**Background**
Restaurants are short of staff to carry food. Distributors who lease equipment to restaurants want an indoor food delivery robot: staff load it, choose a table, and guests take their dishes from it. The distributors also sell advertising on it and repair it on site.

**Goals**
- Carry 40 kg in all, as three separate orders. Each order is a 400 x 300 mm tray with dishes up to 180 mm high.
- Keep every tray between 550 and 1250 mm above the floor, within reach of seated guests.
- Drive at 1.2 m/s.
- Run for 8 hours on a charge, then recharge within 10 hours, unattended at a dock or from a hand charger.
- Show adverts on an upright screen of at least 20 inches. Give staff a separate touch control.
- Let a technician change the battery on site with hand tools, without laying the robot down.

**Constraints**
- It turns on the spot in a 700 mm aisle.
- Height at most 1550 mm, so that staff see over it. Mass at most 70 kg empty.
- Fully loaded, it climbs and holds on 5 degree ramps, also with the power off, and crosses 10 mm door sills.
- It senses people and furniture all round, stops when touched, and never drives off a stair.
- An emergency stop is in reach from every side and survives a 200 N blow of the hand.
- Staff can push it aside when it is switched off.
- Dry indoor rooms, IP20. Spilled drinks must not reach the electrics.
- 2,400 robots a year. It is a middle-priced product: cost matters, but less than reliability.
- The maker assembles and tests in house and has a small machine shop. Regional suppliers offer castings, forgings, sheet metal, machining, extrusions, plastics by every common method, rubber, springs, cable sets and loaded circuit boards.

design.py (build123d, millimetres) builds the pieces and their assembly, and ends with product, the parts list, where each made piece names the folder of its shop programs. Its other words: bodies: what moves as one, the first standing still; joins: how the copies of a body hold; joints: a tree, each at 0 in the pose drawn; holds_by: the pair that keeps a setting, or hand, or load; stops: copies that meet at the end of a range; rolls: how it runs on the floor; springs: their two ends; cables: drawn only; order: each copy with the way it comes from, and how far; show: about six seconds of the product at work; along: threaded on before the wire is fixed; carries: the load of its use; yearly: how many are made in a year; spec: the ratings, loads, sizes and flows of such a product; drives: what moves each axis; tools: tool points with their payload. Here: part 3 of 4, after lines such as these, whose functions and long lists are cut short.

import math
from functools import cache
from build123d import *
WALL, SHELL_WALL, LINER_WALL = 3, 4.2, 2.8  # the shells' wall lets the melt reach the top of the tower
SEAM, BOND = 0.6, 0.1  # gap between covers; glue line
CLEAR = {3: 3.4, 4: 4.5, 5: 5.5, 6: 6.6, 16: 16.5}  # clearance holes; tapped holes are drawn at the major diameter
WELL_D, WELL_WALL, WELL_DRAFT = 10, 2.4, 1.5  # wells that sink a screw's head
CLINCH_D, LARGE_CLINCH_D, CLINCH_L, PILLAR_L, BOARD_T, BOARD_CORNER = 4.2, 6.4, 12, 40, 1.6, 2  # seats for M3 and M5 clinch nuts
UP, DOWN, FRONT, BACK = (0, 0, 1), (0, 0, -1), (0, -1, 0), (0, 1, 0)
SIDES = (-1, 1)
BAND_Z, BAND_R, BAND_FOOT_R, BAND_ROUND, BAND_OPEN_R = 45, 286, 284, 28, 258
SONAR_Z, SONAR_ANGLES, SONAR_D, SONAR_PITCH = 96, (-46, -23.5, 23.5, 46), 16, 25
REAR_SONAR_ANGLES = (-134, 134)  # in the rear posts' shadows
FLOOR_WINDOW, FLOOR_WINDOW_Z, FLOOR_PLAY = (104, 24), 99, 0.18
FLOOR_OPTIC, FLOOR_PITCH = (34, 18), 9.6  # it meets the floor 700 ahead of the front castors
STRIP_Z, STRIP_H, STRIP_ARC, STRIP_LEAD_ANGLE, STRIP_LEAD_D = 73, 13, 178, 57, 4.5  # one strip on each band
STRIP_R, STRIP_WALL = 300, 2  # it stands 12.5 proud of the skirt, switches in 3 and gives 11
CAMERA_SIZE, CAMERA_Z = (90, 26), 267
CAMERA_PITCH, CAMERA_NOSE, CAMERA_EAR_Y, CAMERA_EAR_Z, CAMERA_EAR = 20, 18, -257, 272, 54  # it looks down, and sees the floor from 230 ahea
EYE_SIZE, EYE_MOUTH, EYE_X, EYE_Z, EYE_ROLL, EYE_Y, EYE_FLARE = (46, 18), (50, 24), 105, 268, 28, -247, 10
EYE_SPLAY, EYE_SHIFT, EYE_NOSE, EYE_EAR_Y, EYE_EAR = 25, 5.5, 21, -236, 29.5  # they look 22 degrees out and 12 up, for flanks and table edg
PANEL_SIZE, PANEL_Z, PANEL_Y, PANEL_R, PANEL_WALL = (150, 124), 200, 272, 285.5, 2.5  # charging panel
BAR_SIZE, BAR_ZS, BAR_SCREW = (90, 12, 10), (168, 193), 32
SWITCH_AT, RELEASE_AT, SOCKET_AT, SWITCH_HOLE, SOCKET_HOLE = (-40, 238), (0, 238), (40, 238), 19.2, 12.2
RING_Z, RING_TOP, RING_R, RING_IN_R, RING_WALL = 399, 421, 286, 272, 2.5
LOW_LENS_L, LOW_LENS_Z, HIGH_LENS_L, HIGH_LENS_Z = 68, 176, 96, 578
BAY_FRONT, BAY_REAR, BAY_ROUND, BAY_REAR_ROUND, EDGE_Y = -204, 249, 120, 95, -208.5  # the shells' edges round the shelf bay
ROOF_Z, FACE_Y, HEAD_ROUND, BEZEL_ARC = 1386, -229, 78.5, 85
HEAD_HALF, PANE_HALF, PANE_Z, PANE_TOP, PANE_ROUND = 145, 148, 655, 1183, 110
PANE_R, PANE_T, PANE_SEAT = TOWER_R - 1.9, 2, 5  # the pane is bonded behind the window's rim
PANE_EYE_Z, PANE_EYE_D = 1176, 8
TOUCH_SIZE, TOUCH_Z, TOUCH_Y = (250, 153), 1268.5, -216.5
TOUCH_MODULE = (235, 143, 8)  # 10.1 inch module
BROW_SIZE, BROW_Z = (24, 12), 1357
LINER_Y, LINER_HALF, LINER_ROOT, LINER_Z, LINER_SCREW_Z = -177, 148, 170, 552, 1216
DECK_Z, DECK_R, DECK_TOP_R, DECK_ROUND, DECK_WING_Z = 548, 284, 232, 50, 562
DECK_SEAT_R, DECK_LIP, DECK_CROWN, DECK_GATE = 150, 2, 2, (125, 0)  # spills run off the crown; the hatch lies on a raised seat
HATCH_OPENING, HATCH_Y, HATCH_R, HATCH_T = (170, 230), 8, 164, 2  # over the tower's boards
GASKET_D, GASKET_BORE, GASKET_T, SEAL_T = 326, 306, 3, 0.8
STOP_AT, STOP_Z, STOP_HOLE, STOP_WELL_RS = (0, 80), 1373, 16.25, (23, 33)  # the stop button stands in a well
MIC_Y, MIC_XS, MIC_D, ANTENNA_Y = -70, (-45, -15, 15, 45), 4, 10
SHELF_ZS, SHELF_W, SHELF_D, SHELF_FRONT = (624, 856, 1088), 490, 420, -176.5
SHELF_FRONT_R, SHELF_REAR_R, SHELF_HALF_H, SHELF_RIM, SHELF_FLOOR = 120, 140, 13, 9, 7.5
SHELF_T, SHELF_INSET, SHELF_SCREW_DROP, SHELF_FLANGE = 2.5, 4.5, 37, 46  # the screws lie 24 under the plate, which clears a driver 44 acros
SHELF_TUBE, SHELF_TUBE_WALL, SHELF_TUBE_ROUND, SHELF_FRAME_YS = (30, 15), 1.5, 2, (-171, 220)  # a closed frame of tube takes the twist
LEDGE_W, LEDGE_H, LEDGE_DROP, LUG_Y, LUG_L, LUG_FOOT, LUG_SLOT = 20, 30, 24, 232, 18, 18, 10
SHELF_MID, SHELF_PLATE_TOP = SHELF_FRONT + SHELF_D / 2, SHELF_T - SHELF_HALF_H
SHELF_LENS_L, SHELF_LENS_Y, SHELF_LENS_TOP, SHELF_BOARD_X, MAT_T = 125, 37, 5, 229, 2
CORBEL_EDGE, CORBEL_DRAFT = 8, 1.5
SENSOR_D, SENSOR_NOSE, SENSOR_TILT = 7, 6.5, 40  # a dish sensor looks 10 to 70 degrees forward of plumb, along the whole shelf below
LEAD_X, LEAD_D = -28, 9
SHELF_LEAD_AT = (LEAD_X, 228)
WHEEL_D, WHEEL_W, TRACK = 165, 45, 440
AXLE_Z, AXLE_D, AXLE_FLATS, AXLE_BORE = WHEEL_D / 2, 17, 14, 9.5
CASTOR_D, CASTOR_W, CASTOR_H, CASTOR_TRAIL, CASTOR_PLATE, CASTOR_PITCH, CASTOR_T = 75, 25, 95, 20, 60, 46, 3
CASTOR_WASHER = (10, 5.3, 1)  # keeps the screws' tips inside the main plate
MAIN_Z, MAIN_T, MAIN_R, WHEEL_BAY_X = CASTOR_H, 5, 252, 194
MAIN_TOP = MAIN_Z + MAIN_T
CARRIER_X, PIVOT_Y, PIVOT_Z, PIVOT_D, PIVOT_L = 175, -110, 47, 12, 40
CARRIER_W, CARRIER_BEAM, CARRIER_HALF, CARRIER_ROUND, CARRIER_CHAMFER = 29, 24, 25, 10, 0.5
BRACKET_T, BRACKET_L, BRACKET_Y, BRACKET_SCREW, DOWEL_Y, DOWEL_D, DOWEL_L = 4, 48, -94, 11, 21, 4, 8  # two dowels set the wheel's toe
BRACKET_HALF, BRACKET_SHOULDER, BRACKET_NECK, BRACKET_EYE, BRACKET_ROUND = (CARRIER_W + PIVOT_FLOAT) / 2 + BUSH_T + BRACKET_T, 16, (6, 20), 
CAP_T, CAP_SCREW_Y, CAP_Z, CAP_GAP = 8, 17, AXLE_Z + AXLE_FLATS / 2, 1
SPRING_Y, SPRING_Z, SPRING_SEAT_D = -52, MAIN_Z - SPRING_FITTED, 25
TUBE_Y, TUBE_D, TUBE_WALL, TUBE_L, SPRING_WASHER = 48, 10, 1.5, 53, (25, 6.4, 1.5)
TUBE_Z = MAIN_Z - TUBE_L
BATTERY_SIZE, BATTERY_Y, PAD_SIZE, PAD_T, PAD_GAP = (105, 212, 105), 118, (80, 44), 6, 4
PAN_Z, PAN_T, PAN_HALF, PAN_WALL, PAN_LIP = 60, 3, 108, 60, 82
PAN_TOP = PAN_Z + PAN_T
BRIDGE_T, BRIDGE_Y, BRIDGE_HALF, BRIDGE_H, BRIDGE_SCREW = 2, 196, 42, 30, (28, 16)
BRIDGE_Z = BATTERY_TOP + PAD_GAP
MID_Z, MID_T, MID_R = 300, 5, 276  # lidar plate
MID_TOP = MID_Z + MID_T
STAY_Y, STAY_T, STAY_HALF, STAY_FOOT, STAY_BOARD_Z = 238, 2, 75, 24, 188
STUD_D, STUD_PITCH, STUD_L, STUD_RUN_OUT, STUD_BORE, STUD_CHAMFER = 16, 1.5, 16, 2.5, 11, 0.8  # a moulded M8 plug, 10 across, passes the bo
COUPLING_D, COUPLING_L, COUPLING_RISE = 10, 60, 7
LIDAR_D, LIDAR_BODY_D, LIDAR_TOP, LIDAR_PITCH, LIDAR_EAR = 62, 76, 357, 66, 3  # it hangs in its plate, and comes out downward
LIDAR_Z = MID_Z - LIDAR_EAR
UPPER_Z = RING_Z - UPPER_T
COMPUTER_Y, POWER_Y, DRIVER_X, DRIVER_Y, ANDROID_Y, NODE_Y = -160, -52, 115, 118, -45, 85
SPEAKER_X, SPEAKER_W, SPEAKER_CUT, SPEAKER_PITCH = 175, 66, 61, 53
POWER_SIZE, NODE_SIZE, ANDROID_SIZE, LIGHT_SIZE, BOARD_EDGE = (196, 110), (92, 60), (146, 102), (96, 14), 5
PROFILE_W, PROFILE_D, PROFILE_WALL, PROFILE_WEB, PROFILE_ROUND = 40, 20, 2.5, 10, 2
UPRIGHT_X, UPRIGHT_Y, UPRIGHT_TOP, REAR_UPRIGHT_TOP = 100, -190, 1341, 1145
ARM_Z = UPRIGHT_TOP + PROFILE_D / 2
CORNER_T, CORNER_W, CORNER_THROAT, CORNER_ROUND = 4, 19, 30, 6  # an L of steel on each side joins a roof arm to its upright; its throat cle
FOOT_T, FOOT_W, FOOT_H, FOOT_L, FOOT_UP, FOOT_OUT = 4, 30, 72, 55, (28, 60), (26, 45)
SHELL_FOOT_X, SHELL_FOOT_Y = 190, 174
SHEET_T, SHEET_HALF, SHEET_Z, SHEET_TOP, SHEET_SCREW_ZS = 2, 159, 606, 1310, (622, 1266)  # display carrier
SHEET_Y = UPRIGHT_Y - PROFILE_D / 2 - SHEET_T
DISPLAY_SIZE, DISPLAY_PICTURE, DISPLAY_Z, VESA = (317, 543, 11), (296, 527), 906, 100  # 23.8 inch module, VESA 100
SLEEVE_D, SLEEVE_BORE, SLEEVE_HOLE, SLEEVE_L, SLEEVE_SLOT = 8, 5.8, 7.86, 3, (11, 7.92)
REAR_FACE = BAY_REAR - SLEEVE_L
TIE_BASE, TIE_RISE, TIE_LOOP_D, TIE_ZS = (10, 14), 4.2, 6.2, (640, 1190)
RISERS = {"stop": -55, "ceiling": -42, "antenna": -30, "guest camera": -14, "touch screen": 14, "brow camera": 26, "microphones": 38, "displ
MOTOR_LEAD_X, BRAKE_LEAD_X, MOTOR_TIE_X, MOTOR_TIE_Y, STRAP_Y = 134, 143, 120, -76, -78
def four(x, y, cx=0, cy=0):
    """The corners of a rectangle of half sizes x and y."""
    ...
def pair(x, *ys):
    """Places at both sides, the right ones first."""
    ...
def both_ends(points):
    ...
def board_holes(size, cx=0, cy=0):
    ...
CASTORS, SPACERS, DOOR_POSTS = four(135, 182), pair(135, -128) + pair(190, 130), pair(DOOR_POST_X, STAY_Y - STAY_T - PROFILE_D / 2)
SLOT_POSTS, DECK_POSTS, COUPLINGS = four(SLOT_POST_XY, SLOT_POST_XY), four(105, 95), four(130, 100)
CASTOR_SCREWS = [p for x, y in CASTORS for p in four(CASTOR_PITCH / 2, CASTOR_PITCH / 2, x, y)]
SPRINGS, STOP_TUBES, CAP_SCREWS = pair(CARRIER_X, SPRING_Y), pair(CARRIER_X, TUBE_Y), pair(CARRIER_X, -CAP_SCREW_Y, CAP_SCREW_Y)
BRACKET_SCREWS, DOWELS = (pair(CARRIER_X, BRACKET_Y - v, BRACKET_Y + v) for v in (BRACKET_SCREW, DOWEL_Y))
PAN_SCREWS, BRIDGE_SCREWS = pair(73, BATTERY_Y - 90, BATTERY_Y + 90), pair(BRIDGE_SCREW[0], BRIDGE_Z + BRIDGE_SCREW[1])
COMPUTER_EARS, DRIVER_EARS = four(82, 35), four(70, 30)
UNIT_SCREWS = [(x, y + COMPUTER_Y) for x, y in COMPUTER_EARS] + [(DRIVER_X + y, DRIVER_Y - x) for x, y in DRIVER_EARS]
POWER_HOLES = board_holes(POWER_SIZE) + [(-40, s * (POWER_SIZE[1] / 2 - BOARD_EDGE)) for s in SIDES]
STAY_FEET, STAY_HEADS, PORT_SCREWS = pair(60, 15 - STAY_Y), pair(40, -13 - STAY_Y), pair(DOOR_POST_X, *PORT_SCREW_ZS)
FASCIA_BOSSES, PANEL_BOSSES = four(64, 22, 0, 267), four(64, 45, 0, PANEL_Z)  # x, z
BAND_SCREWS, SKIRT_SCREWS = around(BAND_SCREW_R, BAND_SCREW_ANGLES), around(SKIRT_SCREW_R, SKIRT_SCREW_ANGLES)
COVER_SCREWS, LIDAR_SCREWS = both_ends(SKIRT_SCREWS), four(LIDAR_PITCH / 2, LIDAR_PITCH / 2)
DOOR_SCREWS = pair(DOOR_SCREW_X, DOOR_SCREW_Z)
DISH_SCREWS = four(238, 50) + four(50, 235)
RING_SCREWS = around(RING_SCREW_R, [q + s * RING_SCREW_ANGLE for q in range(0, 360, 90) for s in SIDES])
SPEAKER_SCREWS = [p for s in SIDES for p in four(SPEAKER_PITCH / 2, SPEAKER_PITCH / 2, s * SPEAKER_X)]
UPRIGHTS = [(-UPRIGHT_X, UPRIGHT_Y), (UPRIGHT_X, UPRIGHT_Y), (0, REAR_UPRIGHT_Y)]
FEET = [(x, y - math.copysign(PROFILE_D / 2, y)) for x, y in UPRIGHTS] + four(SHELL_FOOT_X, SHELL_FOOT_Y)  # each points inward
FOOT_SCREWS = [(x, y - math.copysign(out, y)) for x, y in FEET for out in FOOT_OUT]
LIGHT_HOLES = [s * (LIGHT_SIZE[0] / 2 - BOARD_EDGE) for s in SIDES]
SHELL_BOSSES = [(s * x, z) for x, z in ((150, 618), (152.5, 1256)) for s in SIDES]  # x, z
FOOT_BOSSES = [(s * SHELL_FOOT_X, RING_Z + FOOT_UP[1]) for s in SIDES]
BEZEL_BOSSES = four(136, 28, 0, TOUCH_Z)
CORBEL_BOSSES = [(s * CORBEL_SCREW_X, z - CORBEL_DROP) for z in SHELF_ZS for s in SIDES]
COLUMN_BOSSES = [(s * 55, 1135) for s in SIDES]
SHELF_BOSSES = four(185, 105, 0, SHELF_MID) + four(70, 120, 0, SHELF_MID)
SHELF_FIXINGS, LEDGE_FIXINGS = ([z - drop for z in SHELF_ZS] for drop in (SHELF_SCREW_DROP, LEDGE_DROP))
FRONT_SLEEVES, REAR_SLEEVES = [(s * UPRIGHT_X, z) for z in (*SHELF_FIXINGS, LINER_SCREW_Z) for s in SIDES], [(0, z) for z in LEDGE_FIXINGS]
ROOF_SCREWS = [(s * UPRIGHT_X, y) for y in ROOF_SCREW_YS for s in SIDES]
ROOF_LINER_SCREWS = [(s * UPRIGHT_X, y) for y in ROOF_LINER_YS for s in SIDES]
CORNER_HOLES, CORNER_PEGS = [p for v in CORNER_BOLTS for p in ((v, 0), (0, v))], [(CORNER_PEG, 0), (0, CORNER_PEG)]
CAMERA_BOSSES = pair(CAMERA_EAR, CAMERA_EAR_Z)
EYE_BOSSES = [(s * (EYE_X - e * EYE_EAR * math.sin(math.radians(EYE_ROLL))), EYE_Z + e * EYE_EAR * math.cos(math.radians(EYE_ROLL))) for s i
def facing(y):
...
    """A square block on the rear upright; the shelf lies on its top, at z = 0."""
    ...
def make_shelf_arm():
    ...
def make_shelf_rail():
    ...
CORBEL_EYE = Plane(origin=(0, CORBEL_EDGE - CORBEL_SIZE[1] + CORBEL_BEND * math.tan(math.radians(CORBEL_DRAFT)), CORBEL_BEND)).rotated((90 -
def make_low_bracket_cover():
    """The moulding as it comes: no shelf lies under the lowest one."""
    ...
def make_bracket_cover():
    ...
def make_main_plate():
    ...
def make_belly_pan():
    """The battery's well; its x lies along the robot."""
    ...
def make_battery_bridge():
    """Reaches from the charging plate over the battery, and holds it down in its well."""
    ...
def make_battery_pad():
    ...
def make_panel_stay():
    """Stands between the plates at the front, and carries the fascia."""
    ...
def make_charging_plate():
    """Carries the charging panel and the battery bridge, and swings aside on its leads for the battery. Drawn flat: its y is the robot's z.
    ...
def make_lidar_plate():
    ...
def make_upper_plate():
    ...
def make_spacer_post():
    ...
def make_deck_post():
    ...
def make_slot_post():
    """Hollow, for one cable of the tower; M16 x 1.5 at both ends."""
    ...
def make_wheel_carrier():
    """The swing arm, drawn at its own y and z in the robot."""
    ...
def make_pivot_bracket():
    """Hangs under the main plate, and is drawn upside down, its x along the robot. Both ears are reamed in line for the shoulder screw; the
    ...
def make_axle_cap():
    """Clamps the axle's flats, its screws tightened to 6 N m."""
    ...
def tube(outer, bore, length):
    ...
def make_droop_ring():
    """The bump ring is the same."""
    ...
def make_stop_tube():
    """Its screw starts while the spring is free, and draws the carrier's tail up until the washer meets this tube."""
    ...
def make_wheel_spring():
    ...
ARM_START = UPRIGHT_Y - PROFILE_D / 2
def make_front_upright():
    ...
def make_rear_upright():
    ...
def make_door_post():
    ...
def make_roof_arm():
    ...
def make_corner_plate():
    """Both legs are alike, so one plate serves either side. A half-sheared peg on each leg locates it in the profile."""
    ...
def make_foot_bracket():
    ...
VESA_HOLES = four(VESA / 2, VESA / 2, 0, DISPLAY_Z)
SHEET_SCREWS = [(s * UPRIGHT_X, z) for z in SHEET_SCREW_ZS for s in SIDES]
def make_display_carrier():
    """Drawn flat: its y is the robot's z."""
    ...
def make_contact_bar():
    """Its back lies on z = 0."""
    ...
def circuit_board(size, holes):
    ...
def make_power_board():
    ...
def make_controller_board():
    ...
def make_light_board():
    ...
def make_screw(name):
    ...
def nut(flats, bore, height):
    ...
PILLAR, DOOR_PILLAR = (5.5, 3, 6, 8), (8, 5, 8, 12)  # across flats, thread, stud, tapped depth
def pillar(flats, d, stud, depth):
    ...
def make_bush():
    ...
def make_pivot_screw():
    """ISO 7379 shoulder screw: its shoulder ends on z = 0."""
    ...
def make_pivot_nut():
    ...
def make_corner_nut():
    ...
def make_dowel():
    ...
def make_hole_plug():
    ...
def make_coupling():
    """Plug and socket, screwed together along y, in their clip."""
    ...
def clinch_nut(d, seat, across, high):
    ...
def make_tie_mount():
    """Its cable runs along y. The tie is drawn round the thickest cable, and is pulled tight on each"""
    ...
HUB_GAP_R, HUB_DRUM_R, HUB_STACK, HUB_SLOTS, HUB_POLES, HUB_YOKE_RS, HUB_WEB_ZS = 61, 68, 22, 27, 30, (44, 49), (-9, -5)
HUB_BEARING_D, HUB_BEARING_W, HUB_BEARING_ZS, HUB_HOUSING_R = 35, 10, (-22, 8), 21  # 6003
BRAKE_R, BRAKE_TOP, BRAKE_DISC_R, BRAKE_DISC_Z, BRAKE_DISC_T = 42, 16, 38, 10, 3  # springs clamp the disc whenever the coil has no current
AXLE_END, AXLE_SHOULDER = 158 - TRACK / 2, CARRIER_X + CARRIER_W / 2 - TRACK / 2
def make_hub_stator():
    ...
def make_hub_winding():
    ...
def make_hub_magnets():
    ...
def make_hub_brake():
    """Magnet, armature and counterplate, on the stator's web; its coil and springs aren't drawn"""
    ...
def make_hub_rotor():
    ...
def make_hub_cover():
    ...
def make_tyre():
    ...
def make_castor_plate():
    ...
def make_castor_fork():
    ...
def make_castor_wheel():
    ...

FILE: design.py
def cased(size, ears=(), ear_t=2, hole=CLEAR[4], fins=0, sockets=()):
    """A boxed unit on z = 0, with a foot plate for its screws, and fins and sockets on its lid."""
    with BuildPart() as unit:
        extrude(oblongs(Plane.XY, [(0, 0)], size[0], size[1], 4), size[2])
        if ears:
            extrude(oblongs(Plane.XY, [(0, 0)], 2 * ears[-1][0] + 11, max(size[1], 2 * ears[-1][1] + 11), 4), ear_t)
            add(cut_holes(ears, hole), mode=Mode.SUBTRACT)
        if fins:
            extrude(oblongs(level(size[2]), [(8 * k - 4 * (fins - 1), 0) for k in range(fins)], 5, size[1] - 44), -8, mode=Mode.SUBTRACT)
        if sockets:
            extrude(oblongs(level(size[2]), sockets, 10, 13, 1), SOCKET_H)
    return unit.part


COMPUTER_SIZE, DRIVER_SIZE, SOCKET_H, CAMERA_BACK = (150, 96, 48), (128, 97, 31), 8, 7
COMPUTER_PORTS = {"supply": (-42, 38), "front camera": (8, 38), "lidar": (22, 38), "tower": (60, 38), "right camera": (-68, -36), "left camera": (68, -36)}
DRIVER_PORTS = {"supply": (52, -39), "bus": (-50, -39), "right motor": (-52, 39), "left motor": (52, 39)}
BATTERY_PORTS, ANDROID_ROW = {"battery": (30, -90), "gauge": (-30, -90)}, 43


def make_battery():
    with BuildPart() as battery:
        add(cased(BATTERY_SIZE, sockets=BATTERY_PORTS.values()))
        top = BATTERY_SIZE[2]
        extrude(folded(Plane.YZ, [(-66, top), (-66, top + 20), (16, top + 20), (16, top)], 3), 10, both=True)  # handle
    return battery.part


def make_lidar():
    with BuildPart() as lidar:
        add(cased((50, 50, 4), LIDAR_SCREWS, LIDAR_EAR, CLEAR[3]))
        body, head, top = LIDAR_BODY_D / 2, LIDAR_D / 2, LIDAR_TOP - LIDAR_Z
        add(turned((0, 0), (body, 0), (body, 28, 3), (head, 28), (head, top, 3), (0, top)))
    return lidar.part


def depth_camera(size, nose, ear, lenses, tilt, shift=0):
    """Its ears lie under z = 0, along x; it looks along z, tilted about x by its bracket."""
    with BuildPart() as camera:
        body = Plane(origin=(0, shift, 0)).rotated((tilt, 0, 0))
        extrude(oblongs(body.offset(-CAMERA_BACK), [(0, 0)], *size, 20), nose + CAMERA_BACK)
        extrude(oblongs(Plane.XY, [(0, 0)], 2 * ear + 11, 11, 20), -2)
        add(cut_holes(pair(ear, 0), CLEAR[4]), mode=Mode.SUBTRACT)
        extrude(circles(body.offset(nose), [(x, 0) for x in lenses], 10), -0.6, mode=Mode.SUBTRACT)
    return camera.part


def make_sonar():
    with BuildPart() as sonar:
        extrude(oblongs(level(-15), [(0, 0)], 45, 19, 4), 10)
        cans = [(s * SONAR_PITCH / 2, 0) for s in SIDES]
        extrude(circles(level(-5), cans, SONAR_D - 2 * BOND), 6.5)
        extrude(circles(level(1.5), cans, SONAR_D - 4), -0.6, mode=Mode.SUBTRACT)
    return sonar.part


def make_floor_sensor():
    with BuildPart() as sensor:
        extrude(floor_window(-262, FLOOR_PLAY), 30)
        add(drum(BAND_FOOT_R), mode=Mode.INTERSECT)
        optic = Plane(origin=(0, 5.5 - BAND_FOOT_R, FLOOR_WINDOW_Z)).rotated((90 + FLOOR_PITCH, 0, 0))
        extrude(oblongs(optic, [(0, 0)], *FLOOR_OPTIC, 4), 12, dir=FRONT, mode=Mode.SUBTRACT)
    return sensor.part


def make_bumper_strip():
    """A hollow rubber safety edge; its contacts and end caps aren't drawn"""
    with BuildPart() as strip:
        for inset, mode in ((0, Mode.ADD), (STRIP_WALL, Mode.SUBTRACT)):
            low, top, nose, r = STRIP_Z + inset, STRIP_Z + STRIP_H - inset, STRIP_R - inset, 6 - inset
            section = outline(Plane.XZ.rotated((0, 0, -90 - STRIP_ARC / 2)), (band_r(low) + BOND + inset, low), (nose, low, r), (nose, top, r), (band_r(top) + BOND + inset, top))
            revolve(section, Axis.Z, STRIP_ARC, mode=mode)
    return strip.part


def make_antistatic_strap():
    """Its tab lies under z = 0."""
    with BuildPart() as strap:
        extrude(folded(Plane.YZ, [(-7, 0), (9, 0), (9, -MAIN_Z)][::-1], 2), 6, both=True)
        add(cut_holes([(0, 0)], CLEAR[3]), mode=Mode.SUBTRACT)
    return strap.part


def panel_part(bezel, high, neck, deep, mouth=0):
    """A switch or socket that a nut holds in a panel: its bezel lies on z = 0."""
    top = [(mouth / 2, high), (mouth / 2, -8), (0, -8)] if mouth else [(0.35 * bezel, high), (0.35 * bezel, high - 0.6), (0, high - 0.6)]
    return turned((0, -deep), (neck / 2 - 0.6, -deep), (neck / 2 - 0.6, -12), (neck / 2, -12), (neck / 2, 0), (bezel / 2, 0), (bezel / 2, high), *top)


STOP_RISE, STOP_TRAVEL, STOP_DEEP = 27, 4, 28


def make_stop_head():
    return turned((0, -4), (5.95, -4), (5.95, 13), (15, 13), (15, STOP_RISE, 7), (0, STOP_RISE))


def make_ring_terminal():
    with BuildPart() as terminal:
        add(tube(9, 4.3, 0.8))
        extrude(oblongs(Plane.XY, [(10, 0)], 13, 4), 0.8)
        extrude(oblongs(Plane.XY, [(12.5, 0)], 8, 4), 4)
    return terminal.part


def make_speaker():
    """Its flange's back lies on z = 0 and it sounds toward +z."""
    with BuildPart() as speaker:
        extrude(oblongs(Plane.XY, [(0, 0)], SPEAKER_W, SPEAKER_W, 6), 1)
        add(turned((0, -33), (22.5, -33), (22.5, -19), (16, -19), (SPEAKER_CUT / 2 - 0.5, -3), (SPEAKER_CUT / 2 - 0.5, 0), (0, 0)))
        add(turned((0, -8), (9, -12), (28, 1), (0, 1)), mode=Mode.SUBTRACT)
        add(cut_holes(four(SPEAKER_PITCH / 2, SPEAKER_PITCH / 2), 3.6), mode=Mode.SUBTRACT)
    return speaker.part


def make_microphone_array():
    """Its four capsules stand up through the roof."""
    with BuildPart() as array:
        extrude(oblongs(Plane.XY, [(0, 0)], 110, 16, 3), -3)
        extrude(circles(Plane.XY, [(x, 0) for x in MIC_XS], MIC_D), WALL + BOND)
    return array.part

def make_grommet():
    bore, waist, rim, lip = LEAD_D / 2 - 1.5, LEAD_D / 2, LEAD_D / 2 + 1.5, 1.5
    return turned((bore, -lip), (rim, -lip, 0.8), (rim, 0), (waist, 0), (waist, SHELF_T), (rim, SHELF_T), (rim, SHELF_T + lip, 0.8), (bore, SHELF_T + lip))


def make_android_board():
    with BuildPart() as board:
        add(circuit_board(ANDROID_SIZE, board_holes(ANDROID_SIZE)))
        extrude(oblongs(level(BOARD_T), [(7 * k, 0) for k in range(-3, 4)], 3, 44), 14)
        extrude(oblongs(level(BOARD_T), [(0, s * ANDROID_ROW) for s in SIDES], 120, 12), SOCKET_H)
    return board.part


def make_display():
    with BuildPart() as display:
        w, h, t = DISPLAY_SIZE
        extrude(oblongs(Plane.XY, [(0, 0)], w, h, 2), t)
        extrude(oblongs(level(t), [(0, 0)], *DISPLAY_PICTURE), -0.8, mode=Mode.SUBTRACT)
        extrude(circles(Plane.XY, four(VESA / 2, VESA / 2), 4), 8, mode=Mode.SUBTRACT)
    return display.part


def make_touch_screen():
    with BuildPart() as screen:
        extrude(touch_outline(TOUCH_Y - BOND), 2.4)
        chamfer(screen.edges().group_by(Axis.Y)[-1], 0.4)  # the cover glass's ground edge
        extrude(module_outline(TOUCH_Y - BOND), -TOUCH_MODULE[2])
    return screen.part


def make_brow_camera():
    with BuildPart() as camera:
        extrude(oblongs(facing(-188), [(0, BROW_Z)], *(v - 2 * BOND for v in BROW_SIZE), 9), 35)
        extrude(head_side(0.5, PANE_TOP), 50, both=True, mode=Mode.INTERSECT)
        extrude(circles(facing(-204), [(0, BROW_Z)], 7), 20, mode=Mode.SUBTRACT)
    return camera.part


def small_eye(d, nose):
    """A small sensor whose round nose runs from z = 0 along +z."""
    with BuildPart() as eye:
        extrude(oblongs(Plane.XY, [(0, 0)], d + 5, d + 5, 1), -6)
        extrude(circles(Plane.XY, [(0, 0)], d - 2 * BOND), nose)
    return eye.part


# ---------------------------------------------------------------- the copies, each with its place
def on_board(place, points, z):
    return [place * Pos(x, y, z) for x, y in points]


def upright_board(y, z):
    return Location(Plane(origin=(0, y, z), x_dir=UP, z_dir=FRONT))


REAR = Rot(0, 0, 180)
HUBS = [aimed((s * TRACK / 2, 0, AXLE_Z), (s, 0, 0)) for s in SIDES]  # right, left
ALONG, HANGING = Rot(0, 0, 90), Location(Plane(origin=(0, 0, 0), x_dir=BACK, z_dir=DOWN))  # both turn a bent piece's x along the robot
BUSHES = [aimed((s * CARRIER_X + e * CARRIER_W / 2, PIVOT_Y, PIVOT_Z), (e, 0, 0)) for s in SIDES for e in SIDES]
PIVOTS = [aimed((s * (CARRIER_X + BRACKET_HALF - PIVOT_L), PIVOT_Y, PIVOT_Z), (s, 0, 0)) for s in SIDES]
POWER_AT, BATTERY_AT = Pos(0, POWER_Y, MAIN_Z + CLINCH_L), Pos(0, BATTERY_Y, PAN_TOP)
COMPUTER_AT, DRIVER_AT = Pos(0, COMPUTER_Y, MAIN_TOP), Pos(DRIVER_X, DRIVER_Y, MAIN_TOP) * Rot(0, 0, -90)
BASE_NODE_AT = Location(Plane(origin=(0, CLINCH_L - STAY_Y, STAY_BOARD_Z), x_dir=(-1, 0, 0), z_dir=BACK))
TOWER_NODE_AT, ANDROID_AT = Pos(0, NODE_Y, UPPER_Z + CLINCH_L), Pos(0, ANDROID_Y, UPPER_Z + CLINCH_L)
BOARDS = [(POWER_AT, POWER_HOLES), (BASE_NODE_AT, board_holes(NODE_SIZE)), (ANDROID_AT, board_holes(ANDROID_SIZE)), (TOWER_NODE_AT, board_holes(NODE_SIZE))]
BAR_BOARDS = [upright_board(-STAY_Y - PILLAR_L, LOW_LENS_Z), upright_board(SHEET_Y - PILLAR_L, HIGH_LENS_Z)]
SHELF_BOARDS = [Pos(s * SHELF_BOARD_X, SHELF_LENS_Y, z + SHELF_PLATE_TOP + BOND) * Rot(0, 0, -90) for z in SHELF_ZS for s in SIDES]
SHELF_LENSES = [Location(Plane(origin=(s * (SHELF_W / 2 - WALL), SHELF_LENS_Y, z + SHELF_PLATE_TOP), x_dir=(0, s, 0), z_dir=(s, 0, 0))) for z in SHELF_ZS for s in SIDES]
CORBELS = [Location(facing(REAR_FACE)) * Pos(0, z - SHELF_HALF_H - SEAM) for z in SHELF_ZS]
SHELF_TUBE_ZS = [z + SHELF_PLATE_TOP + SHELF_TUBE[1] / 2 for z in SHELF_ZS]
SHELF_ARMS = [aimed((s * UPRIGHT_X, sum(SHELF_FRAME_YS) / 2, z), BACK) for z in SHELF_TUBE_ZS for s in SIDES]
SHELF_RAILS = [aimed((0, y - s * SHELF_TUBE[0] / 2, z), (1, 0, 0)) for z in SHELF_TUBE_ZS for s, y in zip(SIDES, SHELF_FRAME_YS)]
DISH_SENSORS = [at * Location(CORBEL_EYE.offset(CORBEL_EDGE - SENSOR_NOSE)) for at in CORBELS[1:]] + [aimed((0, SHELF_MID, CEILING_Z + LINER_WALL + BOND), DOWN)]
CAMERA = aimed((0, CAMERA_EAR_Y, CAMERA_EAR_Z), FRONT)
EYES = [Location(facing(EYE_EAR_Y)) * Pos(s * EYE_X, EYE_Z) * Rot(0, 0, s * (EYE_ROLL - 90)) for s in SIDES]
SONARS = [Location(radial(a, BAND_FOOT_R, SONAR_Z)) for a in SONAR_ANGLES + REAR_SONAR_ANGLES]
PANEL_FACE = PANEL_Y + PANEL_WALL
SWITCH, RELEASE, SOCKET = (aimed((-x, PANEL_FACE, z), BACK) for x, z in (SWITCH_AT, RELEASE_AT, SOCKET_AT))
TERMINALS = [aimed((0, PANEL_FACE, z), FRONT) for z in BAR_ZS]
PILLARS = [p for at in BAR_BOARDS for p in on_board(at, [(v, 0) for v in LIGHT_HOLES], -PILLAR_L)]
CLINCH_NUTS = [at * aimed((0, 0, -STAY_T), DOWN) for at in PILLARS] + on_level(STAY_HEADS, MID_Z - STAY_T, DOWN)
LARGE_CLINCH_NUTS = on_wall(DOOR_SCREWS, STAY_Y - STAY_T, FRONT) + on_wall(BRIDGE_SCREWS, STAY_Y, BACK)
TIE_MOUNTS = on_level(pair(MOTOR_TIE_X, MOTOR_TIE_Y), MAIN_TOP) + on_wall(
    [(x, z) for z in TIE_ZS for name, x in RISERS.items() if name != "display" or z < DISPLAY_Z], SHEET_Y + SHEET_T, BACK)
STOP, GUEST_Y = Pos(*STOP_AT, STOP_Z), PANE_T + 0.3 - PANE_R
CORNER_GRIP = PROFILE_W + 2 * CORNER_T
CORNER_PLATES = [Location(Plane(origin=(s * (UPRIGHT_X - e * CORNER_GRIP / 2), UPRIGHT_Y, ARM_Z), x_dir=DOWN if s == e else BACK, z_dir=(s * e, 0, 0))) for e in SIDES for s in SIDES]  # the outer ones first
CORNER_HEADS, CORNER_NUTS = ([at * seat for at in plates for seat in on_level(CORNER_HOLES, 0, DOWN)] for plates in (CORNER_PLATES[:2], CORNER_PLATES[2:]))

M3, M3_LONG, M4_SHORT, M4, M4_LONG, M5_SHORT, M5, M5_MEDIUM, M5_LONG, M6 = (
    f"ISO7380 {size}" for size in ("M3x6", "M3x10", "M4x6", "M4x8", "M4x12", "M5x8", "M5x10", "M5x12", "M5x16", "M6x16"))
FORMING, FORMING_LONG = "TAPPING 4.2x13", "TAPPING 4.2x16"
# Machine screws that aren't named for thread lock have a nylon locking patch, since liquid lock cracks the plastics beside them.
# They are listed by their plain standards
SCREWS = {  # name: standard, places
    "Castor screw, thread lock": (M5_SHORT, on_level(CASTOR_SCREWS, MAIN_Z - CASTOR_T - CASTOR_WASHER[2], DOWN)),
    "Pan screw, thread lock": (M5_SHORT, on_level(PAN_SCREWS, MAIN_Z - PAN_T, DOWN)),
    "Post screw, thread lock": (M6, on_level(SPACERS, MAIN_Z, DOWN) + on_level(SPACERS, MID_TOP)),
    "Bracket screw, thread lock": ("ISO7380 M6x10", on_level(BRACKET_SCREWS, MAIN_Z - BRACKET_T, DOWN)),
    "Spring screw, thread lock": ("ISO4762 M6x70", on_level(STOP_TUBES, TUBE_Z - SPRING_WASHER[2], DOWN)),
    "Axle screw, thread lock": ("ISO7380 M6x20", on_level(CAP_SCREWS, CAP_Z + CAP_T)),
    "Chassis screw, thread lock": (M4_SHORT, on_level(UNIT_SCREWS + STAY_FEET, MAIN_TOP + STAY_T)),
    "Bridge screw": (M5_SHORT, on_wall(BRIDGE_SCREWS, STAY_Y - STAY_T - BRIDGE_T, FRONT)),
    "Door post screw": (M5_MEDIUM, on_level(DOOR_POSTS, MAIN_Z, DOWN) + on_level(DOOR_POSTS, MID_TOP) + on_wall(PORT_SCREWS, STAY_Y, BACK)),
    "Stay screw": (M3_LONG, on_level(STAY_HEADS, MID_TOP)),
    "Strap screw": (M3, on_level([(0, STRAP_Y)], MAIN_Z - 2, DOWN)),
    "Band screw": (M4, on_level(both_ends(BAND_SCREWS), MAIN_Z - WELL_WALL, DOWN)),
    "Skirt screw": (M5_MEDIUM, on_wall(DOOR_SCREWS, DOOR_Y + SLEEVE_L, BACK)),
    "Cover screw": ("TAPPING 4.2x19", on_level(COVER_SCREWS, MID_Z, DOWN)),
    "Ring screw": (M4, on_level(RING_SCREWS, RING_Z + RING_WALL)),
    "Contact screw": (M4, on_wall([(s * BAR_SCREW, z) for z in BAR_ZS for s in SIDES], PANEL_Y, FRONT)),
    "Terminal screw": (M4_SHORT, [t * Pos(0, 0, 0.8) for t in TERMINALS]),
    "Display screw": (M4, on_wall(VESA_HOLES, SHEET_Y + SHEET_T, BACK)),
    "Deck screw": (M4_LONG, on_level(DECK_POSTS, UPPER_Z, DOWN) + on_level(DECK_POSTS, DECK_Z + HATCH_T + SEAL_T)),
    "Board screw": (M3, [p for at, holes in BOARDS for p in on_board(at, holes, BOARD_T)] + [p for at in BAR_BOARDS for p in on_board(at, [(v, 0) for v in LIGHT_HOLES], BOARD_T)]),
    "Lidar screw": (M3_LONG, on_level(LIDAR_SCREWS, LIDAR_Z, DOWN)),
    "Speaker screw": (M3, on_level(SPEAKER_SCREWS, RING_Z + 1)),
    "Foot screw, thread lock": (M5, on_level(FOOT_SCREWS, RING_Z + FOOT_T)),
    "Frame screw, thread lock": (M5_LONG, on_level(UPRIGHTS, UPPER_Z, DOWN)
                                 + [aimed((x, y - math.copysign(FOOT_T, y), RING_Z + up), BACK if y < 0 else FRONT) for x, y in FEET[:3] for up in FOOT_UP] + on_wall(SHEET_SCREWS, SHEET_Y, FRONT)),
    "Arm screw, thread lock": ("ISO4762 M5x30", on_level(UPRIGHTS[:2], UPRIGHT_TOP + PROFILE_D)),
    "Corner bolt": ("ISO4762 M5x60", CORNER_HEADS),  # no patch: drawn to 4 N m in nylon-insert nuts
    "Shelf screw": (M5_LONG, on_wall(FRONT_SLEEVES[:6], LINER_Y + SHELF_T, BACK) + [aimed((LEDGE_W / 2 + SHELF_T, LUG_Y, z), (1, 0, 0)) for z in SHELF_FIXINGS]),
    "Ledge screw": ("ISO4762 M5x35", on_wall(REAR_SLEEVES, REAR_FACE - LEDGE_W, FRONT)),
    "Liner screw": (M5_LONG, on_wall(FRONT_SLEEVES[6:], LINER_Y, BACK) + on_level(ROOF_LINER_SCREWS, UPRIGHT_TOP - WELL_WALL, DOWN)),
    "Fascia screw": (FORMING, on_wall(CAMERA_BOSSES, CAMERA_EAR_Y + 2, BACK) + on_wall(EYE_BOSSES, EYE_EAR_Y + 2, BACK) + on_wall(FASCIA_BOSSES, STAY_T - STAY_Y, BACK)),
    "Panel screw": (FORMING, on_wall(PANEL_BOSSES, STAY_Y - STAY_T, FRONT)),
    "Dish screw": (FORMING_LONG, on_level(DISH_SCREWS, RING_Z)),
    "Shell screw": (FORMING, on_wall(SHELL_BOSSES, SHEET_Y + SHEET_T, BACK) + on_wall(FOOT_BOSSES, FOOT_T - SHELL_FOOT_Y, BACK) + on_wall(FOOT_BOSSES, SHELL_FOOT_Y - FOOT_T, FRONT)),
    "Bezel screw": (FORMING, on_wall(BEZEL_BOSSES, SHEET_Y + SHEET_T, BACK)),
    "Column screw": (FORMING_LONG, on_wall(COLUMN_BOSSES, REAR_FACE, FRONT) + on_wall(CORBEL_BOSSES, REAR_FACE - WELL_WALL, FRONT)),
    "Pan boss screw": (FORMING, [p for z in SHELF_ZS for p in on_level(SHELF_BOSSES, z - SHELF_HALF_H, DOWN)]),
    "Roof screw": ("TAPPING 4.2x32", on_level(ROOF_SCREWS, UPRIGHT_TOP, DOWN)),
}


def screws(name):
    standard, places = SCREWS[name]
    return copies(make_screw(standard), places)


def copies(piece, places):
    return [place * piece for place in places]


if __name__ == "__main__":
    castors, sleeves = on_level(CASTORS, CASTOR_H), on_wall(FRONT_SLEEVES, LINER_Y - SLEEVE_L, BACK) + on_wall(REAR_SLEEVES, BAY_REAR, FRONT) + on_wall(DOOR_SCREWS, DOOR_Y, BACK)
    races = [hub * Pos(0, 0, z) for hub in HUBS for z in HUB_BEARING_ZS]
    shelves = [Pos(0, 0, z) for z in SHELF_ZS]
    assembly = Compound(children=[
        Pos(0, 0, MAIN_Z) * make_main_plate(),  # Main plate-1
        Pos(0, BATTERY_Y, PAN_Z) * ALONG * make_belly_pan(),  # Belly pan-1
        *copies(make_dowel(), on_level(DOWELS, MAIN_Z - DOWEL_L / 2)),  # Dowel pin
        *copies(make_pivot_bracket(), [at * HANGING for at in on_level(pair(CARRIER_X, BRACKET_Y), MAIN_Z)]),  # Pivot bracket
        *copies(make_pivot_screw(), PIVOTS),  # Pivot screw
        *copies(make_pivot_nut(), [at * aimed((0, 0, 0), DOWN) for at in PIVOTS]),  # Pivot nut
        *copies(make_stop_tube(), on_level(STOP_TUBES, TUBE_Z)),  # Stop tube
        *copies(make_droop_ring(), on_level(STOP_TUBES, TUBE_Z)),  # Droop ring
        *copies(make_droop_ring(), on_level(STOP_TUBES, MAIN_Z, DOWN)),  # Bump ring
        *copies(make_wheel_spring(), on_level(SPRINGS, SPRING_Z)),  # Wheel spring
        *copies(tube(*SPRING_WASHER), on_level(STOP_TUBES, TUBE_Z, DOWN)),  # Spring washer
        *copies(make_wheel_carrier(), on_level(pair(CARRIER_X, 0), 0)),  # Wheel carrier
        *copies(make_bush(), BUSHES),  # Guide bush
        *copies(make_axle_cap(), on_level(pair(CARRIER_X, 0), CAP_Z)),  # Axle cap
        *copies(make_hub_stator(), HUBS),  # Hub motor stator
        *copies(make_hub_winding(), HUBS),  # Hub motor winding
        *copies(tube(60, AXLE_D + 4, BOARD_T), [hub * Pos(0, 0, HUB_WEB_ZS[0] - BOARD_T) for hub in HUBS]),  # Hub motor encoder
        *copies(make_hub_brake(), HUBS),  # Hub motor brake
        *copies(tube(2 * BRAKE_DISC_R, 2 * HUB_HOUSING_R, BRAKE_DISC_T), [hub * Pos(0, 0, BRAKE_DISC_Z) for hub in HUBS]),  # Hub motor brake disc
        *copies(tube(25.9, AXLE_D, HUB_BEARING_W), races),  # Hub bearing inner ring
        *copies(tube(HUB_BEARING_D, 26, HUB_BEARING_W), races),  # Hub bearing outer ring
        *copies(make_hub_magnets(), [hub * Pos(0, 0, -HUB_STACK / 2) for hub in HUBS]),  # Hub motor magnets
        *copies(make_hub_rotor(), HUBS),  # Hub motor rotor
        *copies(make_hub_cover(), HUBS),  # Hub motor cover
        *copies(make_tyre(), HUBS),  # Tyre
        *copies(make_castor_plate(), castors),  # Castor plate
        *copies(make_castor_fork(), castors),  # Castor fork
        *copies(make_castor_wheel(), [aimed((x, y + CASTOR_TRAIL, CASTOR_D / 2), (1, 0, 0)) for x, y in CASTORS]),  # Castor wheel
        Pos(0, STRAP_Y, MAIN_Z) * make_antistatic_strap(),  # Antistatic strap-1
        *copies(make_spacer_post(), on_level(SPACERS, MAIN_TOP)),  # Spacer post
        *copies(make_door_post(), on_level(DOOR_POSTS, MAIN_TOP)),  # Door post
        BATTERY_AT * make_battery(),  # Battery-1
        Pos(0, BRIDGE_Y, BRIDGE_Z - PAD_T) * make_battery_pad(),  # Battery pad-1
        Pos(0, 0, BRIDGE_Z) * make_battery_bridge(),  # Battery bridge-1
        *copies(tube(CLINCH_D, 3, CLINCH_L), [p for at, holes in BOARDS for p in on_board(at, holes, -CLINCH_L)]),  # Standoff
        POWER_AT * make_power_board(),  # Power board-1
        *copies(make_controller_board(), [BASE_NODE_AT, TOWER_NODE_AT]),  # Controller board
        *copies(make_light_board(), BAR_BOARDS + SHELF_BOARDS),  # Light board
        *copies(pillar(*PILLAR), PILLARS),  # Pillar
        *copies(pillar(*DOOR_PILLAR), on_wall(DOOR_SCREWS, STAY_Y, BACK)),  # Door pillar
        *copies(clinch_nut(3, CLINCH_D, 6.3, 1.5), CLINCH_NUTS),  # Clinch nut
        *copies(clinch_nut(5, LARGE_CLINCH_D, 8.7, 2), LARGE_CLINCH_NUTS),  # Large clinch nut
        *copies(make_tie_mount(), TIE_MOUNTS),  # Cable tie mount
        COMPUTER_AT * cased(COMPUTER_SIZE, COMPUTER_EARS, fins=15, sockets=COMPUTER_PORTS.values()),  # Navigation computer-1
        DRIVER_AT * cased(DRIVER_SIZE, DRIVER_EARS, fins=11, sockets=DRIVER_PORTS.values()),  # Motor driver-1
        Location() * make_panel_stay(),  # Panel stay-1
        Location() * make_sensor_fascia(),  # Sensor fascia-1
        CAMERA * depth_camera(CAMERA_SIZE, CAMERA_NOSE, CAMERA_EAR, (-28, 0, 28), CAMERA_PITCH),  # Front depth camera-1
        *copies(depth_camera(EYE_SIZE, EYE_NOSE, EYE_EAR, (-12, 12), -EYE_SPLAY, -EYE_SHIFT), EYES),  # Side depth camera
        Location(facing(STAY_Y)) * make_charging_plate(),  # Charging plate-1
        REAR * make_charging_panel(),  # Charging panel-1
        *copies(make_contact_bar(), on_wall([(0, z) for z in BAR_ZS], PANEL_FACE, BACK)),  # Contact bar
        *copies(make_ring_terminal(), TERMINALS),  # Ring terminal
        SWITCH * panel_part(22, 2, 19, 24),  # Power switch-1
        SWITCH * Pos(0, 0, -PANEL_WALL - 3) * nut(22, 19, 3),  # Power switch nut-1
        RELEASE * panel_part(22, 2, 19, 24),  # Brake release button-1
        RELEASE * Pos(0, 0, -PANEL_WALL - 3) * nut(22, 19, 3),  # Brake release button nut-1
        SOCKET * panel_part(13.8, 2, 12, 18.5, 6.3),  # Charging socket-1
        SOCKET * Pos(0, 0, -PANEL_WALL - 4) * nut(14, 12, 4),  # Charging socket nut-1
        Pos(0, 0, MID_Z) * make_lidar_plate(),  # Lidar plate-1
        Pos(0, 0, LIDAR_Z) * make_lidar(),  # Lidar-1
        *copies(make_slot_post(), on_level(SLOT_POSTS, MID_TOP)),  # Slot post
        *copies(nut(24, STUD_D, 8), on_level(SLOT_POSTS, MID_Z, DOWN) + on_level(SLOT_POSTS, RING_Z)),  # Post nut
        Location() * make_front_band(),  # Front band-1
        REAR * make_rear_band(),  # Rear band-1
        *copies(make_sonar(), SONARS),  # Ultrasonic sensor
        *copies(make_floor_sensor(), [Location(), REAR]),  # Floor sensor
        *copies(make_bumper_strip(), [Location(), REAR]),  # Bumper strip
        Location() * make_front_skirt(),  # Front skirt-1
        REAR * make_rear_skirt(),  # Rear skirt-1
        Location(LOW_LENS) * Pos(0, 0, BOND) * make_low_lens(),  # Low lens-1
        Location() * make_slot_cover(),  # Slot cover-1
        Pos(0, 0, UPPER_Z) * make_upper_plate(),  # Upper plate-1
        Location() * make_belt_dish(),  # Belt dish-1
        *copies(make_ring_segment(), [Rot(0, 0, a) for a in range(0, 360, 90)]),  # Ring segment
        Pos(0, 0, RING_Z + 4) * tube(2 * (RING_IN_R + RING_WALL + 1.5), 2 * (RING_IN_R + RING_WALL), 12),  # Ring LED strip-1
        *copies(make_speaker(), on_level([(s * SPEAKER_X, 0) for s in SIDES], RING_Z + 1, DOWN)),  # Speaker
        *copies(make_coupling(), on_level(COUPLINGS, RING_Z)),  # Tower coupling
        ANDROID_AT * make_android_board(),  # Interface computer-1
        *copies(make_front_upright(), on_level(UPRIGHTS[:2], RING_Z)),  # Front upright
        Pos(*UPRIGHTS[2], RING_Z) * make_rear_upright(),  # Rear upright-1
        *copies(make_foot_bracket(), [Pos(x, y, RING_Z) * Rot(0, 0, 180 * (y > 0)) for x, y in FEET]),  # Foot bracket
        *copies(make_deck_post(), on_level(DECK_POSTS, RING_Z)),  # Deck post
        Location(facing(SHEET_Y + SHEET_T)) * make_display_carrier(),  # Display carrier-1
        aimed((0, SHEET_Y, DISPLAY_Z), FRONT) * make_display(),  # Display-1
        Location() * make_front_shell(),  # Front shell-1
        Location(HIGH_LENS) * Pos(0, 0, BOND) * make_high_lens(),  # High lens-1
        Location() * make_pane(),  # Display window-1
        aimed((0, GUEST_Y, PANE_EYE_Z), FRONT) * small_eye(PANE_EYE_D, 2.2),  # Guest camera-1
        Location() * make_head_bezel(),  # Head bezel-1
        Location() * make_touch_screen(),  # Touch screen-1
        Location() * make_brow_camera(),  # Brow camera-1
        Location() * make_rear_shell(),  # Rear shell-1
        Location() * make_deck(),  # Deck-1
        Pos(0, 0, DECK_Z) * make_deck_hatch(),  # Deck hatch-1

        Pos(0, 0, DECK_Z - DECK_LIP) * make_hatch_gasket(),  # Hatch gasket-1
        *copies(tube(9, 4.3, SEAL_T), on_level(DECK_POSTS, DECK_Z + HATCH_T)),  # Sealing washer
        Location() * make_front_liner(),  # Front liner-1
        Location() * make_rear_liner(),  # Rear liner-1
        *copies(tube(SLEEVE_D, SLEEVE_BORE, SLEEVE_L), sleeves),  # Liner sleeve
        *copies(make_hole_plug(), on_wall(BEZEL_BOSSES, LINER_Y, BACK)),  # Hole plug
        *copies(make_shelf_plate(), shelves),  # Shelf plate
        *copies(make_grommet(), [at * Pos(*SHELF_LEAD_AT, -SHELF_HALF_H) for at in shelves]),  # Grommet
        *copies(make_shelf_arm(), SHELF_ARMS),  # Shelf arm
        *copies(make_shelf_rail(), SHELF_RAILS),  # Shelf rail
        *copies(make_shelf_lug(), [at * Pos(LEDGE_W / 2, LUG_Y, -SHELF_HALF_H) * HANGING for at in shelves]),  # Shelf lug
        *copies(make_shelf_ledge(), [at * Pos(0, REAR_FACE - LEDGE_W / 2, -SHELF_HALF_H) for at in shelves]),  # Shelf ledge
        *copies(make_shelf_pan(), shelves),  # Shelf pan
        *copies(make_shelf_lens(), SHELF_LENSES),  # Shelf lens
        *copies(make_shelf_mat(), [at * Pos(0, 0, SHELF_FLOOR) for at in shelves]),  # Shelf mat
        CORBELS[0] * make_low_bracket_cover(),  # Low bracket cover-1
        *copies(make_bracket_cover(), CORBELS[1:]),  # Bracket cover
        *copies(small_eye(SENSOR_D, SENSOR_NOSE), DISH_SENSORS),  # Dish sensor
        *copies(make_roof_arm(), [aimed((s * UPRIGHT_X, ARM_START, ARM_Z), BACK) for s in SIDES]),  # Roof arm
        *copies(make_corner_plate(), CORNER_PLATES),  # Corner plate
        *copies(make_corner_nut(), CORNER_NUTS),  # Corner nut
        Location() * make_roof(),  # Roof-1
        Location() * make_roof_liner(),  # Roof liner-1
        Pos(0, MIC_Y, ROOF_Z - WALL - BOND) * make_microphone_array(),  # Microphone array-1
        aimed((0, ANTENNA_Y, ROOF_Z - WALL - BOND), DOWN) * cased((80, 15, 0.8)),  # Antenna-1
        STOP * panel_part(20, 5, 16, STOP_DEEP, 12),  # Emergency stop button body-1
        STOP * make_stop_head(),  # Emergency stop button head-1
        STOP * Pos(0, 0, -WALL - 4) * nut(19, 16, 4),  # Emergency stop button nut-1
        *copies(tube(*CASTOR_WASHER), on_level(CASTOR_SCREWS, MAIN_Z - CASTOR_T, DOWN)),  # Castor washer
        *screws("Castor screw, thread lock"),  # Castor screw, thread lock
        *screws("Pan screw, thread lock"),  # Pan screw, thread lock
        *screws("Post screw, thread lock"),  # Post screw, thread lock
        *screws("Bracket screw, thread lock"),  # Bracket screw, thread lock
        *screws("Spring screw, thread lock"),  # Spring screw, thread lock
        *screws("Axle screw, thread lock"),  # Axle screw, thread lock
        *screws("Chassis screw, thread lock"),  # Chassis screw, thread lock
        *screws("Bridge screw"),  # Bridge screw
        *screws("Door post screw"),  # Door post screw
        *screws("Stay screw"),  # Stay screw
        *screws("Strap screw"),  # Strap screw
        *screws("Band screw"),  # Band screw
        *screws("Skirt screw"),  # Skirt screw
        *screws("Cover screw"),  # Cover screw
        *screws("Ring screw"),  # Ring screw
        *screws("Contact screw"),  # Contact screw
        *screws("Terminal screw"),  # Terminal screw
        *screws("Display screw"),  # Display screw
        *screws("Deck screw"),  # Deck screw
        *screws("Board screw"),  # Board screw
        *screws("Lidar screw"),  # Lidar screw
        *screws("Speaker screw"),  # Speaker screw
        *screws("Foot screw, thread lock"),  # Foot screw, thread lock
        *screws("Frame screw, thread lock"),  # Frame screw, thread lock
        *screws("Arm screw, thread lock"),  # Arm screw, thread lock
        *screws("Corner bolt"),  # Corner bolt
        *screws("Shelf screw"),  # Shelf screw
        *screws("Ledge screw"),  # Ledge screw
        *screws("Liner screw"),  # Liner screw
        *screws("Fascia screw"),  # Fascia screw
        *screws("Panel screw"),  # Panel screw
        *screws("Dish screw"),  # Dish screw
        *screws("Shell screw"),  # Shell screw
        *screws("Bezel screw"),  # Bezel screw
        *screws("Column screw"),  # Column screw
        *screws("Pan boss screw"),  # Pan boss screw
        *screws("Roof screw"),  # Roof screw
    ])


# ---------------------------------------------------------------- wiring
# Rails: battery 25.9 V (29.4 charged), fuse F1 20 A -> relay K1 -> motor driver, 12 A rated and 22 A peak -> hub motors (phases and encoder in one cable each).
# The power board's processor charges the driver's capacitors through 47 ohm, and closes K1 once they are within 1 V of the battery; if they don't sag after K1 opens, it reports a welded contact.
# Battery -> F2 5 A -> power switch -> four converters: 12 V 0.5 A for K1, the stop circuit, that processor and the driver's logic alone; 12 V 3 A for the navigation computer and, behind
# a 1.5 A resettable fuse, both controllers and all lights; 12 V 3 A for the tower (interface computer, display, touch screen, speakers); 5 V 1 A for the lidar.
# Dock bars and socket charge through diodes and F3, 29.4 V 3.5 A; screens and computers sleep meanwhile. The processor measures dock, socket, battery and drive supply; the battery's gauge reports charge, current and temperature on CAN.
# Brakes: F2 -> Q5 -> both coils, 24 V 0.33 A each, on a lead of their own -> Q8; the processor pulls them in and holds them at half voltage.
# When their feed ends, Q8 opens, a suppressor quenches the current, and springs clamp each wheel with 6 N m within 50 ms:
# after the stop button, the power switch, a blown fuse or a battery cut-out, and whenever the robot stands. Loaded, a 5 degree slope asks 3.5 N m a wheel; on the level they stop it at 1.6 m/s2.
# The release button on the charging panel feeds the coils from F2 for as long as it is held, so that the robot can be pushed by hand, switched on or off.
# Emergency stop, category 1: one contact goes straight to the driver's quick-stop input, which brakes on a ramp of 1 m/s2, 1.2 s from full speed; 1.6 s after it opens, a delay
# that no program can hold drops K1, the precharge and the brakes. The processor reads both contacts, and closes K1 again only on a new command from the touch screen.
# Either bumper strip drops the brakes through Q7, past any program. At the driver's limit inputs the front strip takes the forward torque off at once, and the rear strip the reverse torque;
# the motors can back off against the brakes.
# The strips' 8 of overtravel suffices from 0.1 m/s, to which the robot slows wherever lidar, depth cameras or ultrasonic sensors find something within 200 of its path. It never backs faster.
# K1's coil and the brakes' switch return through the charging socket's switch tag, so the robot can't drive off with the plug in.
# CAN joins navigation computer, driver, battery, power board and controllers. Depth cameras and lidar go to the navigation computer; Ethernet joins it to the interface computer,
# which takes both other cameras, the microphones and the antenna. The power board's processor reads the rear band's sensors. The base controller reads the front band's and switches the low bar, its other outputs being spare;
# the tower controller reads the dish sensors on I2C, each with its own enable line, and switches ring, high bar and shelves.
# Each slot post carries one ready-made lead, whose M8 plug goes through it to a coupling on the upper plate; the four are keyed differently, and the tower parts from the base there.
# Each shelf's leads part at an in-line plug under its bracket cover, which isn't drawn
POWER_PLUGS = {"battery": (82, -30), "drive": (82, 30), "switch": (44, 47), "dock": (16, 47), "socket": (-4, 47), "driver bus": (-23, 47), "tower": (-30, 22),
               "lidar": (-30, -22), "computer": (-12, -47), "bus": (8, -47), "stop": (-56, -47), "bumper": (30, -47), "gauge": (-56, 47),
               "right brake": (63.5, -49), "left brake": (72.5, -49), "release": (83, -49),
               "rear floor": (-72, 47), "rear bumper": (-82, 25), "rear right sonar": (-82, 0), "rear left sonar": (82, 0)}
NODE_OUTPUTS, NODE_INPUTS, NODE_BUS = [(14 * k, 24) for k in range(-2, 3)], [(14 * k, -24) for k in range(-2, 3)], [(-40, 0), (40, 0)]
LIGHT_PLUG = (-34, 0)


def wire(d, *corners, finish="black rubber", moving=None):
    """A cable along straight runs, its corners rounded; its start and first bend may ride on a moving body."""
    points = [Vector(*c) for c in corners]
    ways = [(b - a).normalized() for a, b in zip(points, points[1:])]
    through = [[moving or "frame", points[0], ways[0]]]
    for k, p in enumerate(points[1:-1]):
        room = min((p - points[k]).length * (0.5 if k else 0.9), (points[k + 2] - p).length * (0.5 if k + 3 < len(points) else 0.9))
        cut = min(4 * d * math.tan(math.radians(ways[k].get_angle(ways[k + 1]) / 2)), room)
        body = moving if moving and k < 2 else "frame"
        if (p - ways[k] * cut - through[-1][1]).length > 1:
            through.append([body, p - ways[k] * cut, ways[k]])
        through.append([body if k == 0 else "frame", p + ways[k + 1] * cut, ways[k + 1]])
    through.append(["frame", points[-1], ways[-1]])
    return {"d": d, "finish": finish, "through": [[body, [round(v, 1) for v in p], [round(v, 3) for v in way]] for body, p, way in through]}


def lead(place, plug, rise):
    """A plug's pad on a board, and the point that its lead rises to."""
    return [tuple((place * Pos(*plug, z)).position) for z in (BOARD_T, BOARD_T + rise)]


def power(name, z=210):
    """A plug of the power board, and the point at height z that its lead rises to."""
    pad = lead(POWER_AT, POWER_PLUGS[name], 0)[0]
    return [pad, (*pad[:2], z)]


def port(place, socket, size, z):
    """From height z down into a socket on a unit's lid."""
    mouth = tuple((place * Pos(*socket, size[2] + SOCKET_H)).position)
    return [(*mouth[:2], z), mouth]


def computer(name, z=210):
    return port(COMPUTER_AT, COMPUTER_PORTS[name], COMPUTER_SIZE, z)


def driver(name, z):
    return port(DRIVER_AT, DRIVER_PORTS[name], DRIVER_SIZE, z)


def battery(name, z):
    return port(BATTERY_AT, BATTERY_PORTS[name], BATTERY_SIZE, z)


def tower_lead(d, k, below, above, **more):
    """The base's lead, up slot post k to its coupling, and the tower's lead from there on."""
    (x, y), (u, v), z = SLOT_POSTS[k], COUPLINGS[k], RING_Z + COUPLING_RISE
    along = lambda distance, height=z: (u, v + math.copysign(1, v) * distance, height)
    half = COUPLING_L / 2
    return [wire(d, *below, (x, y, below[-1][2]), (x, y, 444), along(half + 46, 444), along(half + 46), along(half), **more),
            wire(d, along(-half), along(-half - 22), along(-half - 22, above[0][2]), *above, **more)]


def onto(x, y, z, drop=36):
    return [(x, y, z + drop), (x, y, z)]


ANDROID_TOP, ANDROID_FRONT, ANDROID_REAR = UPPER_Z + CLINCH_L + BOARD_T + SOCKET_H, ANDROID_Y - ANDROID_ROW, ANDROID_Y + ANDROID_ROW
LANE, ATTIC, REAR_LANE = SHEET_Y + SHEET_T + TIE_RISE, ROOF_Z - 33, BAY_REAR + 11  # ways up the tower, along the roof and up the rear column


def up_tower(name, z, *then):
    """From the interface computer up to z, and on through points (y, z) at the same x."""
    x = RISERS[name]
    return [*onto(x, ANDROID_FRONT, ANDROID_TOP, 40)[::-1], *((x, *p) for p in ((LANE, ANDROID_TOP + 40), (LANE, z), *then))]


def riser(name, y):
    """From under the deck up the tower, and along the roof as far as y."""
    x = RISERS[name]
    return [(x, -150, 490), (x, LANE, 500), (x, LANE, ATTIC), (x, y, ATTIC)]


def shelf_wires(k, z):
    """The rear column's leads to the sensor under a shelf, and to its two light boards."""
    low, inside, x, hole = z - LEDGE_DROP, z - 3, LEAD_X + (0, 4.5, -4.5)[k], SHELF_LEAD_AT
    rise = lambda plug, y: [*lead(TOWER_NODE_AT, plug, 40 + 6 * k + (y > 0) * 20), (x, 215, 448 + 6 * k + (y > 0) * 20), (x, REAR_LANE + y, 490), (x, REAR_LANE + y, low - 55), (LEAD_X, REAR_LANE + y, low - 25)]
    if k:
        side = [tuple((DISH_SENSORS[k - 1] * Pos(out, 0, -3)).position) for out in (-20, -(SENSOR_D + 5) / 2)]
        yield wire(2.5, *rise(NODE_INPUTS[k], 2), (LEAD_X, REAR_LANE + 2, low + 2), (LEAD_X, 238, low + 2), (-20, 236, low - 8), *side)
    for s, board in zip(SIDES, SHELF_BOARDS[2 * k:]):
        pad = lead(board, LIGHT_PLUG, 6)
        start = [*rise(NODE_OUTPUTS[k], -1 - s * 1.1), (LEAD_X + s * 1.1, REAR_LANE - 1, low - 1.5), (LEAD_X + s * 1.1, 236, low - 1.5)]
        yield wire(2, *start, (hole[0] + s * 1.5, hole[1], low - 1.5), (hole[0] + s * 1.5, hole[1], inside), (s * 80, 230, inside), (s * 125, 230, inside), (s * 195, 185, inside), (s * 225, 115, inside), *pad[::-1])


def motor_lead(s, side):
    """Out of the axle, over a loop that takes the suspension's travel, through a tie on the main plate, and to the driver."""
    x, tie, low = s * MOTOR_LEAD_X, s * MOTOR_TIE_X, MAIN_TOP + TIE_RISE
    y = AXLE_BORE / 2 - 3.2
    loop = [(x, y, AXLE_Z), (x, y, 200), (tie, MOTOR_TIE_Y + 32, 200), (tie, MOTOR_TIE_Y + 32, low), (tie, MOTOR_TIE_Y - 32, low), (tie, MOTOR_TIE_Y - 32, 220)]
    across = [(100, -50, 220)] if s < 0 else []
    return wire(6, (s * (TRACK / 2 + AXLE_END), y, AXLE_Z), *loop, *across, *driver(side + " motor", 220), moving=side + " carrier")


def brake_lead(s, side):
    """Out of the axle beside the motor's lead, and over a loop to the power board."""
    x, y = s * BRAKE_LEAD_X, 1.5 - AXLE_BORE / 2
    return wire(2.5, (s * (TRACK / 2 + AXLE_END), y, AXLE_Z), (x, y, AXLE_Z), (x, y, 175), (x, -88, 175), (100 if s > 0 else 45, -90, 175), *power(side + " brake", 175)[::-1], moving=side + " carrier")


def camera_back(place, tilt, shift=0):
    return [tuple((place * Pos(0, shift) * Rot(tilt, 0, 0) * Pos(0, 0, -CAMERA_BACK - out)).position) for out in (0, 22)]


def sonar_wire(k):
    back = [tuple((SONARS[k] * Pos(0, 0, z)).position) for z in (-15, -26)]
    back = [(x, y, SONAR_Z + 4) for x, y, _ in back]
    side, pad = math.copysign(92, SONAR_ANGLES[k]), lead(BASE_NODE_AT, NODE_INPUTS[(4, 3, 1, 0)[k]], 18 + 6 * (k in (1, 2)))
    return wire(2.5, *back, (*back[1][:2], 160), (side, pad[1][1], pad[1][2]), *pad[::-1])


def rear_sonar_wire(s, side):
    """Past the battery to the power board."""
    back = [tuple((SONARS[4 if s < 0 else 5] * Pos(0, 0, z)).position) for z in (-15, -26)]
    back = [(x, y, SONAR_Z + 4) for x, y, _ in back]
    return wire(2.5, *back, (*back[1][:2], 150), (s * 115, 118, 150), (s * 115, 10, 150), *power(f"rear {side} sonar", 150)[::-1])


cables = [
    wire(8, *battery("battery", 250)[::-1], *power("battery", 250)[::-1], finish="red rubber"),
    wire(3, *battery("gauge", 230)[::-1], *power("gauge", 230)[::-1]),
    wire(7, *power("drive", 190), *driver("supply", 190), finish="red rubber"),
